Subject: Proximity switch for our packing machines

Hello,

We build packing machines and need an M12 inductive proximity switch. It tells the controller that a steel carrier has arrived, without touching it. We expect to use 200,000 a year.

It must detect a mild steel plate 12 x 12 x 1 mm at 2 mm, including when the switch sits flush in a steel block. It mounts by an M12x1 thread, either in such a block or in brackets up to 5 mm thick with 12.5 mm holes. In the thickest bracket we need at least 12 mm of adjustment along the axis. Our fitters carry 17 mm spanners and tighten to 8 N m. There is room for 55 mm of length, without the cable.

Our cables end in M12 A-coded sockets to IEC 61076-2-101, pushed on with up to 30 N. Supply is 10 to 30 V DC, plus on pin 1 and zero on pin 3. When steel is present, pin 4 must feed up to 150 mA from the plus side. A snagged cable can pull sideways on the plug end with 100 N.

The switches get coolant and wash water, so we ask for IP67 with the cable fitted, from -25 to +70 °C. Motor drives run close by and must not cause false signals. A fitter must be able to see from any side, with the cable on, whether the switch has tripped.

You would make it in your own sensor shop, with its small lathes, moulding presses and electronics line. Its moulds are plain two-part tools without side slides. Assembly is bench work with simple jigs, so nothing that matters to the wiring should fit the wrong way round.

Regards,
Purchasing, machine division

# The design

## What the brief fixes

- **Clamping.** 8 N m on an M12 thread gives about 8 / (0.2 × 0.012) = 3.3 kN. It stretches the body between the nuts.
- **Snagged cable.** 100 N at the rear end acts up to 43 mm behind the section between the nuts, so the moment is 4.3 N m.
- **Plugging in.** 30 N over four pins is 7.5 N each. I take 10 N for uneven sharing, and 4 N sideways at a tip for a crooked socket.
- **Thread length.** Two nuts, a 5 mm bracket and 12 mm of adjustment need 25 mm with 4 mm nuts.
- **Flush in steel.** The field must leave through the face only.

## Getting a field out of an M12 thread

The root of M12x1 is 10.77 mm across. Body wall, front cover and coil share that width. The coil should ring near 440 kHz: about 110 µH with 1.2 nF gives 1/(2π√(LC)) = 438 kHz.

| Choice | Taken | Alternative | Why the alternative loses |
|---|---|---|---|
| Face | plastic cap, 0.8 mm | closed brass face, 0.8 mm | brass has a skin depth of 0.2 mm at 440 kHz, so four skin depths block the field |
| Core | 7.35 mm half pot core | 9 mm half pot core | with 0.1 mm play and a 0.5 mm cap wall the bore is 10.2 mm; 9.4 mm² of brass remains, at 350 MPa under the clamp |
| Body | brass | stainless steel | its skin depth is about 0.64 mm, so a 0.89 mm wall screens far less |
| Board to plug | pins soldered straight to the board | four wires | bending and soldering room of about 6 mm makes 56 mm, over the limit |
| Sealing | filled with resin | O-ring at the cap | a 1 mm cord needs a groove about 0.75 mm deep; the cap wall is 0.775 mm |
| Signal light | windows ahead of the plug thread | clear ring at the plug's mouth | the fitted cable hides it |

The core's open side faces forward, 0.8 mm behind the sensing face. The barrel starts 0.5 mm behind the face, so it surrounds the whole core.

## Fifty millimetres, end to end

The cap's floor, the core, its pad and the holder's floor take the first 6.2 mm. The board takes 33.3, the plug's floor 1.5 and its cup 9. That makes 50 mm.

Outside, the mounting thread is 29 mm long. A 10.6 mm neck behind it lies below the thread root, which gives the threading tool its run-out and lets a nut pass. The neck carries the label and the windows, and a 5.3 mm plug thread ends the barrel.

## A thin barrel under the nuts

The bore is 9 mm. Between the nuts π/4 × (10.77² − 9²) = 27.5 mm² of brass carries 3.3 kN, or 121 MPa. The snagged cable adds 4300 N mm / 62.8 mm³ = 68 MPa. The sum is 189 MPa. About half of the tightening torque also twists this section, at 4000 N mm / 126 mm³ = 32 MPa, which makes an equivalent of 197 MPa. Drawn brass yields at around 300 MPa. Oiled threads, with 0.15 in place of 0.2, raise the clamp to 4.4 kN and the equivalent to 237 MPa.

Behind 37.2 mm from the face the bore opens to 9.5 mm, so that the plug insert's 9.1 mm nose passes the window edges freely and then seals ahead of them. The wall at the windows is 0.55 mm. Four 2.2 mm holes leave a section modulus of about 30 mm³, so the cable's 950 N mm there gives 32 MPa, and roughly three times that at a hole's edge.

## Holding the core to its distance

The range depends on where the core lies. The cap's floor stops it, and a foam pad presses it there. The pad is squeezed from 1.5 to 1.0 mm and takes up the length scatter of the parts behind. A peg on the board holder slides in the core's hole, so no hard part pushes on the ferrite from behind. The cured resin does touch it there, so the drift of the range between -25 and +70 °C is to be tested.

## Keeping drives out of the oscillator

A copper foil wraps 300° round the oscillator end of the board and is soldered to ground. The 60° gap keeps it from being a shorted turn, and leaves the trimming resistor in reach. A closed polyester sleeve holds the springy foil away from the barrel.

## Plug, light and water

The pins' 1.7 mm tails leave 1.84 mm between them for the 1.6 mm board. Three ribs in the insert and one cut corner on the board bar the three wrong turns.

One LED on each board face lies under a window. Hazy resin and the clear insert carry light to the other two. The windows end 3 mm ahead of the plug thread, so the cable's nut leaves them in view.

Resin enters through one 1 mm port in the plug's floor, and air leaves by a second. The sensor is filled full, so no level has to be held.

## Pieces and how they are made

At 200,000 a year moulds, dies and heading tools pay.

| Piece | Material | Process | What it asks of the shape |
|---|---|---|---|
| Barrel | brass C360, nickel-plated | turned from tube, cross-drilled, reamed | through bore, coned step, run-outs |
| Face cap | PBT-GF30 | injection moulding | inside draft; gate at the rim |
| Board holder | PBT-GF30 | injection moulding | slots open along the pull |
| Plug insert | clear PA12, entered as PA6 | moulded round the pins | outside never narrows towards the lip |
| Pot core | MnZn ferrite | pressed and fired | slots along the axis |
| Coil | self-bonding copper litz | wound on a mandrel | 0.1 mm or more round it in the groove |
| Core pad | foam | die-cut | 1.5 mm web |
| Circuit board | FR4 | etched, placed, reflowed | low parts near the edges |
| Shield foil | copper | blanked and formed | a flat between its bends |
| Insulating sleeve | PET | cut from wound tube | plain ring |
| Contact pins (4) | brass C260, gold on nickel | cold-headed, waist rolled | coned step |
| Potting | epoxy | poured under vacuum | inlet and vent |
| Label | polyester film | die-cut | plain strip |

Bought complete: two thin brass M12x1 nuts, 17 mm across flats and 4 mm thick, and the electronic components.

## Order of assembly

1. Glue the coil into the core; add the pad, the holder and the board; solder the coil's ends.
2. Slide on the foil and solder its tab.
3. Push on the plug insert with its pins until the board butts on its floor. Solder the tails ahead of the skirt.
4. With the core in a capped brass ring that stands in for the barrel, trim the range through the foil's gap, then slide on the sleeve.
5. Press the cap into the barrel, then the module from behind, with the plug's key in line with a window.
6. Stand it on its face, fill and cure. Add the label and nuts.

## Check against the brief

- **2 mm range, flush in steel:** to be tested. The signal margin is small with this core behind a 0.8 mm face, and the resistor's value must be found on samples.
- **Length under 55 mm:** met, 50 mm.
- **12 mm adjustment in a 5 mm bracket:** met, about 15 mm (29.5 − 1.3 − 8 − 5).
- **M12x1 thread, 12.5 mm holes, 17 mm spanner:** met. The nut's 16.4 mm face bears 1.95 mm wide round the hole.
- **8 N m and 100 N sideways:** met by calculation, 197 MPa together, or 237 MPa with oiled threads, against around 300 MPa.
- **A-coded socket, 30 N:** met. The insert's lip bears on 12.8 mm² of barrel, at 2.3 MPa, and a pin's waist takes 10 N on 0.73 mm², at 14 MPa; PA12 yields at about 45 MPa. A pin pushed sideways with 4 N reaches 285 MPa, so its wire must stay hard; hard C260 yields at about 430 MPa.
- **10 to 30 V, 150 mA from the plus side:** to be tested. The current limit is planned at 0.3 V / 1.2 Ω = 250 mA. The model shows no tracks, so plus on pin 1, zero on 3 and output on 4 must be checked on the board's layout.
- **IP67, -25 to +70 °C:** to be tested. Polyamide takes up water and swells, so the seal rests on the resin's bond.
- **Motor drives:** to be tested.
- **Light from any side:** four windows at 90° are in place; the brightness of the two without an LED is to be tested.
- **Two-part moulds:** met. Cap, holder and insert have no undercut along the axis, which is the pull.
- **No wrong assembly of the wiring:** met between board and plug. The foil is not keyed; its tab meets the ground pad in the right place only, and the solderer has to see to that. This misses the brief: before release, foil and board must get a key that lets the foil seat only with its tab on that pad. The model does not have this key yet.
- **200,000 a year:** the processes suit it; output rates are to be tested.

I accept that stainless steel and aluminium are detected at shorter range than mild steel, and that a failed sensor is replaced whole.

design.py (build123d, millimetres) builds the pieces and their assembly, and ends with product, the parts list, where each made piece names the folder of its shop programs. Its other words: bodies: what moves as one, the first standing still; joins: how the copies of a body hold; joints: a tree, each at 0 in the pose drawn; after: joints that move first; flexible: thin and springy; order: each copy with the way it comes from, and how far; show: about six seconds of the product at work; stands: false if it is held, hung or bolted down; mounted: what a wall, door or bench holds; comes_out: pulls right out; in_place: wound, tied or threaded where it sits; yearly: how many are made in a year; spec: the ratings, loads, sizes and flows of such a product; harnesses: wires and cables with their ends, holds and runs, cut to length.

FILE: design.py
"""M12 flush inductive proximity sensor: 2 mm range, PNP, normally open, with an M12 plug."""
from math import ceil, floor, radians, tan

from build123d import *


# Names that end in _AT are distances behind the sensing face.
LENGTH = 50
DRAFT, LEAST_DRAFT = tan(radians(1)), tan(radians(0.7))
ROOT_R = 0.2  # inside corners of mouldings, and the core's edges
TIGHT = 0.1  # cap and insert over their bores

# Barrel: mounting thread M12x1 to IEC 60947-5-2, plug thread M12x1 to IEC 61076-2-101
THREAD_D, PITCH = 12, 1
BARREL_AT, BARREL_L = 0.5, 48
MOUNT_L, PLUG_THREAD_L = 29, 5.3
NECK_D, RUN_OUT, END_CHAMFER = 10.6, 1, 0.7
BORE, PLUG_BORE, BORE_LEAD = 9, 9.5, 0.15  # H7 and H8
STEP_AT, STEP_L = 37.2, 0.6  # the insert's nose passes the windows freely and seals ahead of them
WINDOWS, WINDOW_D, WINDOW_AT = 4, 2.2, 39  # two face the LEDs
ROLL = 38

# Nuts and label
NUT_AF, NUT_T, NUT_AT = 17, 4, 1.3
NUT_CORNERS, NUT_FACE_D, NUT_CHAMFER, NUT_LEAD = 19.4, 16.4, 0.5, 0.2
LABEL_AT, LABEL_W, LABEL_T = 30.8, 5.5, 0.1
LABEL_WRAP, LABEL_START = 350, -80

# Face cap
FACE_D, FACE_EDGE = 10, 0.2
FACE_T, CAP_L, CAP_SEAT_L, CAP_BORE, CAP_TIP_D, CAP_LEAD = 0.8, 4, 3.1, 7.55, 8.9, 0.2

# Half pot core, size 7.35, and its self-bonded litz coil
CORE_D, CORE_H, CORE_HOLE = 7.35, 3.6, 1.5
GROOVE_D, POST_D, GROOVE_DEPTH = 5.8, 3, 2.8
CORE_SLOT_W, CORE_SLOT_R = 1.6, 1.8
COIL_OD, COIL_ID, COIL_H = 5.5, 3.2, 2.6
COIL_AT = FACE_T + GROOVE_DEPTH - COIL_H
LEAD_R = 2.5  # where the coil's two ends leave it

# Board holder; its peg slides in the core, which a foam pad presses onto the cap's floor
PAD_D, PAD_T, PAD_SQUEEZE = 4.5, 1.5, 0.5  # takes up the scatter of all lengths from face to plug
HOLDER_D, HOLDER_L, HOLDER_FLOOR, HOLDER_WEB = 3.8, 3, 0.8, 1.2
PEG_L, PEG_LEAD, PEG_PLAY, SLOT_PLAY = 3.8, 0.2, 0.15, 0.3
PAD_AT = FACE_T + CORE_H - PAD_SQUEEZE / 2
HOLDER_AT = FACE_T + CORE_H + PAD_T - PAD_SQUEEZE

# Circuit board; its tongue butts on the insert's floor, and only its cut corner clears a coding rib
BOARD_L, BOARD_W, BOARD_T = 33.3, 8, 1.6
TONGUE_L, TONGUE_W, CORNER_L, CORNER_W, NOTCH_W, NOTCH_L = 4.5, 6.8, 1.8, 1, 1.5, 2.8
COIL_PAD_X, LED_X = 4.6, 32.4  # the LEDs lie under the windows
BOARD_AT = HOLDER_AT + HOLDER_FLOOR
PACKAGES = {  # length over the solder, length of the body, width and height
    "0402": (1.6, 1.1, 0.7, 0.5), "0603": (2.5, 1.7, 1, 0.9), "0805": (2.9, 2.1, 1.5, 1.2), "1206": (4.1, 3.3, 1.8, 0.9),
    "SOD-523": (2, 1.3, 0.9, 0.8), "SOD-123F": (3.9, 2.9, 1.9, 1.1),
    "SOT-23": (3.4, 1.4, 3, 1.2), "SO-16": (6.9, 4, 10, 1.85)}
LAYOUT = {  # package, face (1 top, -1 bottom), x, y and turn of each part
    "U1": ("SO-16", 1, 11.4, 0, 90), "Q1": ("SOT-23", 1, 23.4, 0.9, 0), "D1": ("SOD-123F", 1, 21.9, -2, 0),
    "D2": ("SOD-123F", -1, 21.4, 1.9, 0), "D3": ("0402", 1, LED_X, 0, 90), "D4": ("0402", -1, LED_X, 0, 90),
    "D5": ("SOD-523", -1, 23.7, 0, 0), "D6": ("SOD-123F", -1, 19.7, -1.6, 0), "C1": ("0603", 1, 4.6, -2.5, 180),
    "C2": ("0603", -1, 9.5, -2.2, -90), "C3": ("0603", -1, 11.2, -2.2, -90), "C4": ("0603", -1, 12.8, 1.8, 0),
    "C5": ("0805", -1, 17.4, 1.8, 180), "R1": ("0603", -1, 7, -2.9, 180), "R2": ("0603", -1, 8.6, 1.8, 0),
    "R3": ("1206", 1, 19.1, 2.1, 0), "R4": ("0805", 1, 18, -0.9, 90), "R5": ("0805", -1, 23.7, -1.7, 0),
    "R6": ("0402", 1, 20.2, 0.45, 0)}

# Shield round the oscillator; its gap makes it no shorted turn, and leaves its tab and the trim resistor in reach.
SHIELD_AT, SHIELD_L, SHIELD_R, SHIELD_T, SHIELD_WRAP = 7, 15.5, 4.25, 0.05, 300
SHIELD_FLAT, TAB_L, TAB_TIP, TAB_BEND_R = 0.2, 3, 2.8, 0.25
SLEEVE_T, SLEEVE_LAP = 0.075, 1.5  # the foil springs out against this closed sleeve, not the barrel
SLEEVE_ID, SLEEVE_AT = 2 * (SHIELD_R + SHIELD_T), SHIELD_AT - SLEEVE_LAP

# Plug insert with moulded-in pins: M12 male, A-coded; cup bore and pin pattern to IEC 61076-2-101
LIP_D, LIP_EDGE = 10.6, 0.25
LIP_L = LENGTH - BARREL_AT - BARREL_L
CUP_D, CUP_DEPTH, KEY_W, KEY_R, KEY_L = 8.2, 9, 1.1, 3.3, 8.5
FLOOR_T, SKIRT_L, SKIRT_BORE = 1.5, 4, 7.4  # the skirt lines the windows
NOSE_L, NOSE_LEAD, NOSE_TIP_D = 2, 0.4, 8.8  # one press seat; the other lies under the lip
RIBS, RIB_R, RIB_W, RIB_H = 3, 2.7, 0.7, 1.5  # they bar the board's three wrong turns
PORT_D, PORT_R = 1, 1.8  # resin inlet and vent
CUP_AT = LENGTH - CUP_DEPTH
PINS, PIN_D, PIN_CIRCLE, PIN_TURN, PIN_L, PIN_OUT = 4, 1, 5, 45, 15, 7
TAIL_D, TAIL_L, TAIL_CONE, PIN_ROUND = 1.7, 7.5, 0.5, 0.4  # the tails straddle a board of up to 1.8
WAIST_D, WAIST_W, WAIST_Z = 1.4, 0.5, 6.75  # keys the pin in the floor
PIN_AT = CUP_AT + PIN_OUT - PIN_L
PIN_PLACES = PolarLocations(PIN_CIRCLE / 2, PINS, PIN_TURN).locations

ON_BASE = (Align.CENTER, Align.CENTER, Align.MIN)
AXIS_Z = NUT_AF / 2
BOARD_PLACE = Plane((0, -BOARD_T / 2, BOARD_AT), x_dir=(0, 0, 1), z_dir=(0, 1, 0)).location
SHIELD_PLACE = Pos(Z=SHIELD_AT + SHIELD_L) * Rot(Y=180)


def make_barrel():
    crest, neck, bore = THREAD_D / 2, NECK_D / 2, BORE / 2
    plug, step = BARREL_L - PLUG_THREAD_L, STEP_AT - BARREL_AT
    with BuildPart() as barrel:
        with BuildSketch(Plane.XZ):
            Polygon((bore, 0), (crest, 0), (crest, MOUNT_L), (neck, MOUNT_L + RUN_OUT), (neck, plug - RUN_OUT),
                    (crest, plug), (crest, BARREL_L), (PLUG_BORE / 2, BARREL_L), (PLUG_BORE / 2, step + STEP_L), (bore, step),
                    align=None)
        revolve(axis=Axis.Z)
        chamfer([end.outer_wire().edge() for end in barrel.faces().filter_by(Axis.Z)], END_CHAMFER)
        chamfer([end.inner_wires()[0].edge() for end in barrel.faces().filter_by(Axis.Z)], BORE_LEAD)
        with Locations((0, 0, WINDOW_AT - BARREL_AT)), PolarLocations(neck, WINDOWS):
            Cylinder(WINDOW_D / 2, neck, rotation=(0, 90, 0), mode=Mode.SUBTRACT)
    return barrel.part


def make_nut():
    bore, face, corner = THREAD_D / 2, NUT_FACE_D / 2, NUT_CORNERS / 2
    with BuildPart() as nut:
        with BuildSketch(Plane.XZ):
            Polygon((bore, 0), (face, 0), (corner, NUT_CHAMFER), (corner, NUT_T - NUT_CHAMFER), (face, NUT_T),
                    (bore, NUT_T), align=None)
        revolve(axis=Axis.Z)
        chamfer([end.inner_wires()[0].edge() for end in nut.faces().filter_by(Axis.Z)], NUT_LEAD)
        with BuildSketch():
            RegularPolygon(NUT_AF / 2, 6, major_radius=False)
        extrude(amount=NUT_T, mode=Mode.INTERSECT)
    return nut.part


def make_label():
    with BuildPart() as label:
        with BuildSketch(Plane.XZ.rotated((0, 0, LABEL_START))), Locations((NECK_D / 2, 0)):
            Rectangle(LABEL_T, LABEL_W, align=Align.MIN)
        revolve(axis=Axis.Z, revolution_arc=LABEL_WRAP)
    return label.part


def make_face_cap():
    seat, bore = (BORE + TIGHT) / 2, CAP_BORE / 2
    with BuildPart() as cap:
        with BuildSketch(Plane.XZ):
            Polygon((0, 0), (FACE_D / 2, 0), (FACE_D / 2, BARREL_AT), (seat, BARREL_AT),
                    (seat, BARREL_AT + CAP_SEAT_L), (CAP_TIP_D / 2, CAP_L), (bore + DRAFT * (CAP_L - FACE_T), CAP_L),
                    (bore, FACE_T), (0, FACE_T), align=None)
        revolve(axis=Axis.Z)
        chamfer(cap.faces().sort_by(Axis.Z)[-1].inner_wires()[0].edges(), CAP_LEAD)
        fillet(cap.faces().sort_by(Axis.Z)[0].edges(), FACE_EDGE)
        fillet(cap.faces().sort_by_distance((0, 0, FACE_T))[0].edges(), ROOT_R)
    return cap.part


def make_pot_core():
    with BuildPart() as core:
        Cylinder(CORE_D / 2, CORE_H, align=ON_BASE)
        chamfer(core.faces().filter_by(Axis.Z).edges(), ROOT_R)
        Hole(CORE_HOLE / 2)
        with BuildSketch(), PolarLocations(CORE_SLOT_R, 2, 90):  # ways for the coil's ends and the resin
            RectangleRounded(CORE_D, CORE_SLOT_W, ROOT_R, align=(Align.MIN, Align.CENTER))
        extrude(amount=CORE_H, mode=Mode.SUBTRACT)
        with BuildSketch():
            Circle(GROOVE_D / 2)
            Circle(POST_D / 2, mode=Mode.SUBTRACT)
        extrude(amount=GROOVE_DEPTH, mode=Mode.SUBTRACT)
    return core.part


def make_coil():
    with BuildPart() as coil:
        with BuildSketch():
            Circle(COIL_OD / 2)
            Circle(COIL_ID / 2, mode=Mode.SUBTRACT)
        extrude(amount=COIL_H)
    return coil.part


def make_core_pad():
    with BuildPart() as pad:
        Cylinder(PAD_D / 2, PAD_T, align=ON_BASE)
        Hole(CORE_HOLE / 2)
    return pad.part


def make_board_holder():
    with BuildPart() as holder:
        Cylinder(HOLDER_D / 2, HOLDER_L, align=ON_BASE)
        with BuildSketch(Plane.XY.offset(HOLDER_FLOOR)), PolarLocations(HOLDER_WEB / 2, 2):
            Rectangle(HOLDER_D, BOARD_T + SLOT_PLAY, align=(Align.MIN, Align.CENTER))
        extrude(amount=HOLDER_L, mode=Mode.SUBTRACT)
        with BuildSketch():
            Circle((CORE_HOLE - PEG_PLAY) / 2)
        extrude(amount=-PEG_L)
        chamfer(holder.faces().sort_by(Axis.Z)[0].edges(), PEG_LEAD)
    return holder.part


def make_circuit_board():
    wide, narrow, step = BOARD_W / 2, TONGUE_W / 2, BOARD_L - TONGUE_L
    side = [(0, wide), (step - wide + narrow, wide), (step, narrow)]
    corner = [(BOARD_L - CORNER_L - CORNER_W, narrow), (BOARD_L - CORNER_L, narrow - CORNER_W), (BOARD_L, narrow - CORNER_W)]
    with BuildPart() as board:
        with BuildSketch():
            Polygon(*[(x, -y) for x, y in side + corner], (BOARD_L, narrow), *reversed(side), align=None)
            SlotOverall(2 * NOTCH_L, NOTCH_W, mode=Mode.SUBTRACT)
        extrude(amount=BOARD_T)
    return board.part


def make_shield_foil():
    inner, outer, pad = SHIELD_R, SHIELD_R + SHIELD_T, -BOARD_T / 2
    with BuildPart() as shield:
        with BuildSketch(Plane.XZ) as edge, Locations((inner, 0)):
            Rectangle(SHIELD_T, SHIELD_L, align=Align.MIN)
        revolve(axis=Axis.Z, revolution_arc=SHIELD_WRAP)
        extrude(edge.sketch, amount=SHIELD_FLAT)
        with BuildSketch() as tab:  # folds over the board's edge onto the ground pad
            Polygon((outer, 0), (inner, 0), (inner, pad), (TAB_TIP, pad), (TAB_TIP, pad - SHIELD_T), (outer, pad - SHIELD_T),
                    align=None)
            fillet(tab.vertices().sort_by_distance((inner, pad))[0], TAB_BEND_R)
            fillet(tab.vertices().sort_by_distance((outer, pad - SHIELD_T))[0], TAB_BEND_R + SHIELD_T)
        extrude(amount=TAB_L)
    return shield.part


def make_insulating_sleeve():
    with BuildPart() as sleeve:
        Cylinder(SLEEVE_ID / 2 + SLEEVE_T, SHIELD_L + 2 * SLEEVE_LAP, align=ON_BASE)
        Hole(SLEEVE_ID / 2)
    return sleeve.part


def make_contact_pin():
    with BuildPart() as pin:
        with BuildSketch(Plane.XZ):
            Polygon((0, 0), (TAIL_D / 2, 0), (TAIL_D / 2, TAIL_L), (PIN_D / 2, TAIL_L + TAIL_CONE), (PIN_D / 2, PIN_L),
                    (0, PIN_L), align=None)
            with Locations((WAIST_D / 2, WAIST_Z)):
                Rectangle(TAIL_D, WAIST_W, align=Align.MIN, mode=Mode.SUBTRACT)
        revolve(axis=Axis.Z)
        foot, *_, tip = pin.faces().sort_by(Axis.Z)
        fillet([foot.edge(), tip.edge()], PIN_ROUND)
    return pin.part


def make_plug_insert():
    """The origin is the middle of the cup's floor; the key points to +y."""
    seat, nose = (PLUG_BORE + TIGHT) / 2, (BORE + TIGHT) / 2
    shoulder, rim = CUP_DEPTH - LIP_L, -FLOOR_T - SKIRT_L
    step = rim + NOSE_L + STEP_L
    pin = make_contact_pin()
    with BuildPart() as insert:
        with BuildSketch(Plane.XZ):
            Polygon((0, 0), (0, -FLOOR_T), (SKIRT_BORE / 2, -FLOOR_T), (SKIRT_BORE / 2 + DRAFT * SKIRT_L, rim),
                    (NOSE_TIP_D / 2, rim), (nose, rim + NOSE_LEAD), (nose, rim + NOSE_L),
                    (seat - LEAST_DRAFT * (shoulder - step), step), (seat, shoulder), (LIP_D / 2, shoulder),
                    (LIP_D / 2, CUP_DEPTH), (CUP_D / 2 + LEAST_DRAFT * CUP_DEPTH, CUP_DEPTH), (CUP_D / 2, 0), align=None)
        revolve(axis=Axis.Z)
        fillet(insert.faces().sort_by(Axis.Z)[-1].edges(), LIP_EDGE)
        fillet(insert.faces().filter_by(Axis.Z).sort_by_distance((0, 0, 0))[:2].edges(), ROOT_R)
        with BuildSketch(Plane.XY.offset(-FLOOR_T)), PolarLocations(RIB_R, RIBS, 90, 270):
            SlotOverall(nose - RIB_R - ROOT_R, RIB_W, align=(Align.MIN, Align.CENTER))
        extrude(amount=-RIB_H, taper=1)
        with BuildSketch(), Locations((0, KEY_R)):
            Circle(KEY_W / 2, align=(Align.CENTER, Align.MIN))
            with Locations((0, KEY_W / 2)):
                Rectangle(KEY_W, KEY_W / 2, align=(Align.CENTER, Align.MIN))
        extrude(amount=KEY_L, taper=0.6)
        with PolarLocations(PORT_R, 2, 90):
            Hole(PORT_D / 2)
        with Locations((0, 0, PIN_AT - CUP_AT)), Locations(*PIN_PLACES):
            add(pin, mode=Mode.SUBTRACT)
    return insert.part


def make_potting():
    """Fills the sensor from the cap's floor up into the insert's two ports."""
    with BuildPart() as potting:
        with BuildSketch(Plane.XZ):
            Polygon((0, HOLDER_AT), (POST_D / 2, HOLDER_AT), (POST_D / 2, FACE_T), (BORE / 2, FACE_T), (BORE / 2, CUP_AT),
                    (0, CUP_AT), align=None)
        revolve(axis=Axis.Z)
        for embedded in (make_face_cap(), Pos(Z=FACE_T) * make_pot_core(), Pos(Z=COIL_AT) * make_coil(),
                         Pos(Z=PAD_AT) * make_core_pad(), Pos(Z=HOLDER_AT) * make_board_holder(),
                         BOARD_PLACE * make_circuit_board(), SHIELD_PLACE * make_shield_foil(),
                         Pos(Z=SLEEVE_AT) * make_insulating_sleeve(), Pos(Z=CUP_AT) * make_plug_insert(),
                         *[Pos(Z=PIN_AT) * place * make_contact_pin() for place in PIN_PLACES]):
            add(embedded, mode=Mode.SUBTRACT)
        for package, face, x, y, turn in LAYOUT.values():
            leads, body, width, height = PACKAGES[package]
            seat = Pos(x, y, BOARD_T if face > 0 else 0) * Rot(Z=turn) * Rot(X=0 if face > 0 else 180)
            with Locations(BOARD_PLACE * seat):
                Box(leads, width, height / 2, align=ON_BASE, mode=Mode.SUBTRACT)
                Box(body, width, height, align=ON_BASE, mode=Mode.SUBTRACT)
    return potting.part


def at(x, roll=ROLL):
    """A place on the sensor's axis, x behind the face."""
    return Pos(x, 0, AXIS_Z) * Plane.YZ.location * Rot(Z=roll)


if __name__ == "__main__":
    nut, pin = make_nut(), make_contact_pin()
    assembly = Compound(children=[
        at(BARREL_AT) * make_barrel(),  # Barrel-1
        at(0) * make_face_cap(),  # Face cap-1
        at(FACE_T) * make_pot_core(),  # Pot core-1
        at(COIL_AT) * make_coil(),  # Coil-1
        at(PAD_AT) * make_core_pad(),  # Core pad-1
        at(HOLDER_AT) * make_board_holder(),  # Board holder-1
        at(0) * BOARD_PLACE * make_circuit_board(),  # Circuit board-1
        at(0) * SHIELD_PLACE * make_shield_foil(),  # Shield foil-1
        at(SLEEVE_AT) * make_insulating_sleeve(),  # Insulating sleeve-1
        *[at(PIN_AT) * place * pin for place in PIN_PLACES],  # Contact pin
        at(0) * make_potting(),  # Potting-1
        at(CUP_AT) * make_plug_insert(),  # Plug insert-1
        at(LABEL_AT) * make_label(),  # Label-1
        at(NUT_AT, 0) * nut,  # Nut-1
        at(NUT_AT + NUT_T, 0) * nut,  # Nut-2
    ])

FRONT, REAR = [-1, 0, 0], [1, 0, 0]
COIL_BACK = Plane(at(COIL_AT + COIL_H))
PIN_COPIES = [f"Contact pin-{n + 1}" for n in range(PINS)]
PIN_TIP = list((at(PIN_AT + PIN_L) * PIN_PLACES[0]).position)
NUT_OFF = -360 * ceil((NUT_AT + 2 * NUT_T) / PITCH)  # off over the face
NUT_RUN = 360 * floor((BARREL_AT + MOUNT_L - NUT_AT - 2 * NUT_T) / PITCH)  # to the thread's end

product = {
    "name": "M12 inductive proximity sensor",
    "yearly": 200000,
    "pieces": {
        "Barrel": {"folder": "barrel", "material": "brass C360", "finish": "nickel", "threads": [
            {"male": True, "d": THREAD_D, "pitch": PITCH, "from": [0, 0, 0], "to": [0, 0, MOUNT_L]},
            {"male": True, "d": THREAD_D, "pitch": PITCH, "from": [0, 0, BARREL_L - PLUG_THREAD_L], "to": [0, 0, BARREL_L]}]},
        "Face cap": {"folder": "face_cap", "material": "PBT-GF30", "finish": "#2b292b plastic"},
        "Pot core": {"folder": "pot_core", "material": "ceramic ferrite MnZn", "finish": "dark grey ceramic"},
        "Coil": {"folder": "coil", "material": "copper winding", "finish": "copper"},
        "Core pad": {"folder": "core_pad", "material": "foam", "finish": "grey foam"},
        "Board holder": {"folder": "board_holder", "material": "PBT-GF30", "finish": "white plastic"},
        "Circuit board": {"folder": "circuit_board", "material": "FR4", "finish": "green plastic"},
        "Shield foil": {"folder": "shield_foil", "material": "copper", "finish": "copper"},
        "Insulating sleeve": {"folder": "insulating_sleeve", "material": "PET", "finish": "#c8821e plastic"},
        "Contact pin": {"folder": "contact_pin", "material": "brass C260", "finish": "gold"},
        "Potting": {"folder": "potting", "material": "cast epoxy", "finish": "clear"},  # hazy: it spreads the LEDs' light
        "Plug insert": {"folder": "plug_insert", "material": "PA6", "finish": "clear"},
        "Label": {"folder": "label", "material": "polyester film", "finish": "white plastic", "flexible": True},
        "Nut": {"bought": "thin panel nut M12x1, hexagon 17, 4 thick, brass", "material": "brass", "finish": "nickel",
                "grams": 4.95, "threads": [{"male": False, "d": THREAD_D, "pitch": PITCH, "from": [0, 0, 0], "to": [0, 0, NUT_T]}]},
    },
    "bodies": {"sensor": ["Barrel-1"], "front nut": ["Nut-1"], "rear nut": ["Nut-2"]},
    "joins": [
        ["Face cap-1", "Barrel-1", "press"],
        ["Plug insert-1", "Barrel-1", "press"],
        ["Coil-1", "Pot core-1", "glue"],
        ["Core pad-1", "Pot core-1", "glue"],
        ["Core pad-1", "Board holder-1", "glue"],
        ["Circuit board-1", "Board holder-1", "glue"],
        ["Shield foil-1", "Circuit board-1", "solder"],
        ["Insulating sleeve-1", "Shield foil-1", "glue"],
        ["Label-1", "Barrel-1", "glue"],
        *[["Plug insert-1", copy, "overmould"] for copy in PIN_COPIES],
        *[[copy, "Circuit board-1", "solder"] for copy in PIN_COPIES],
        *[["Potting-1", copy, "glue"] for copy in (
            "Barrel-1", "Face cap-1", "Pot core-1", "Coil-1", "Board holder-1", "Circuit board-1", "Shield foil-1",
            "Insulating sleeve-1", "Plug insert-1", *PIN_COPIES)],
    ],
    "joints": [  # either nut could also pass over the neck and off the plug thread
        {"name": "rear nut", "type": "screw", "on": "sensor", "moves": "rear nut", "at": [NUT_AT + NUT_T, 0, AXIS_Z],
         "axis": REAR, "pitch": PITCH, "range": [NUT_OFF, NUT_RUN], "after": {"front nut": NUT_OFF}, "comes_out": True},
        {"name": "front nut", "type": "screw", "on": "sensor", "moves": "front nut", "at": [NUT_AT, 0, AXIS_Z],
         "axis": REAR, "pitch": PITCH, "range": [NUT_OFF, NUT_RUN], "after": {"rear nut": NUT_RUN}, "comes_out": True},
    ],
    "harnesses": [{
        "name": "Coil leads", "after": "Circuit board-1",
        "ends": {"coil": {"on": "Coil-1", "by": "lead", "at": list(COIL_BACK.origin + LEAD_R * COIL_BACK.y_dir),
                          "out": REAR, "row": list(COIL_BACK.x_dir), "pitch": 0.6},
                 "pads": {"board": "Circuit board-1", "ref": "L1", "out": list(COIL_BACK.y_dir / 2 - COIL_BACK.z_dir)}},
        "runs": [["coil", 7, "pads"]],
        "wires": [["TANK", "coil.1", "pads.1", "AWG36 red", 0.005], ["GND", "coil.2", "pads.2", "AWG36 red", 0.005]],
    }],
    "order": [
        {"group": "plug", "steps": [
            {"put": ["Plug insert-1"]},
            {"put": PIN_COPIES, "from": FRONT, "travel": PIN_L}]},  # they stand in its mould
        {"group": "module", "steps": [
            {"put": ["Pot core-1"]},
            {"put": ["Coil-1"], "from": FRONT, "travel": 6},
            {"put": ["Core pad-1"], "from": REAR, "travel": 6},
            {"put": ["Board holder-1"], "from": REAR, "travel": 6},
            {"put": ["Circuit board-1"], "from": REAR, "travel": 6},
            {"put": ["Shield foil-1"], "from": REAR, "travel": 36},
            {"put": ["@plug"], "from": REAR, "travel": 10},  # soldered ahead of the skirt, in a V-jig; then R1 is trimmed
            {"put": ["Insulating sleeve-1"], "from": FRONT, "travel": 25}]},
        {"put": ["Barrel-1"]},
        {"put": ["Face cap-1"], "from": FRONT, "travel": 8},
        {"put": ["@module"], "from": REAR, "travel": LENGTH},  # the press holds the plug's key in line with a window
        {"put": ["Potting-1"], "in_place": "poured"},
        {"put": ["Label-1"], "in_place": "wound"},
        {"put": ["Nut-2"], "from": FRONT, "travel": 12},  # both nuts are screwed on
        {"put": ["Nut-1"], "from": FRONT, "travel": 8},
    ],
    "show": [
        {"move": {"rear nut": 11 * 360}, "seconds": 2.5},
        {"move": {"front nut": 8 * 360}, "seconds": 2},
        {"light": True, "seconds": 1.5},
    ],
    "stands": False,
    "mounted": ["Barrel-1"],  # the nuts hold it, and their own setting, by clamping the bracket
    "spec": {
        "size": [LENGTH, NUT_CORNERS, NUT_AF], "grams": 30, "volts": 24, "watts": 0.3,  # its own draw, without the load
        "ip": 67,
        "mates": [["Barrel-1", "sensor M12"], ["Plug insert-1", "M12 male", [LENGTH, 0, AXIS_Z], REAR]],
        "loads": [{"on": "Plug insert-1", "newtons": 30, "way": FRONT, "at": [CUP_AT, 0, AXIS_Z]},
                  {"on": "Contact pin-1", "newtons": 10, "way": FRONT, "at": PIN_TIP},
                  {"on": "Contact pin-1", "newtons": 4, "way": [0, 0, -1], "at": PIN_TIP},
                  {"on": "Barrel-1", "newtons": 100, "way": [0, 0, -1], "at": [BARREL_AT + BARREL_L, 0, AXIS_Z]},
                  {"joint": "front nut", "newton_metres": 8}],
    },
}
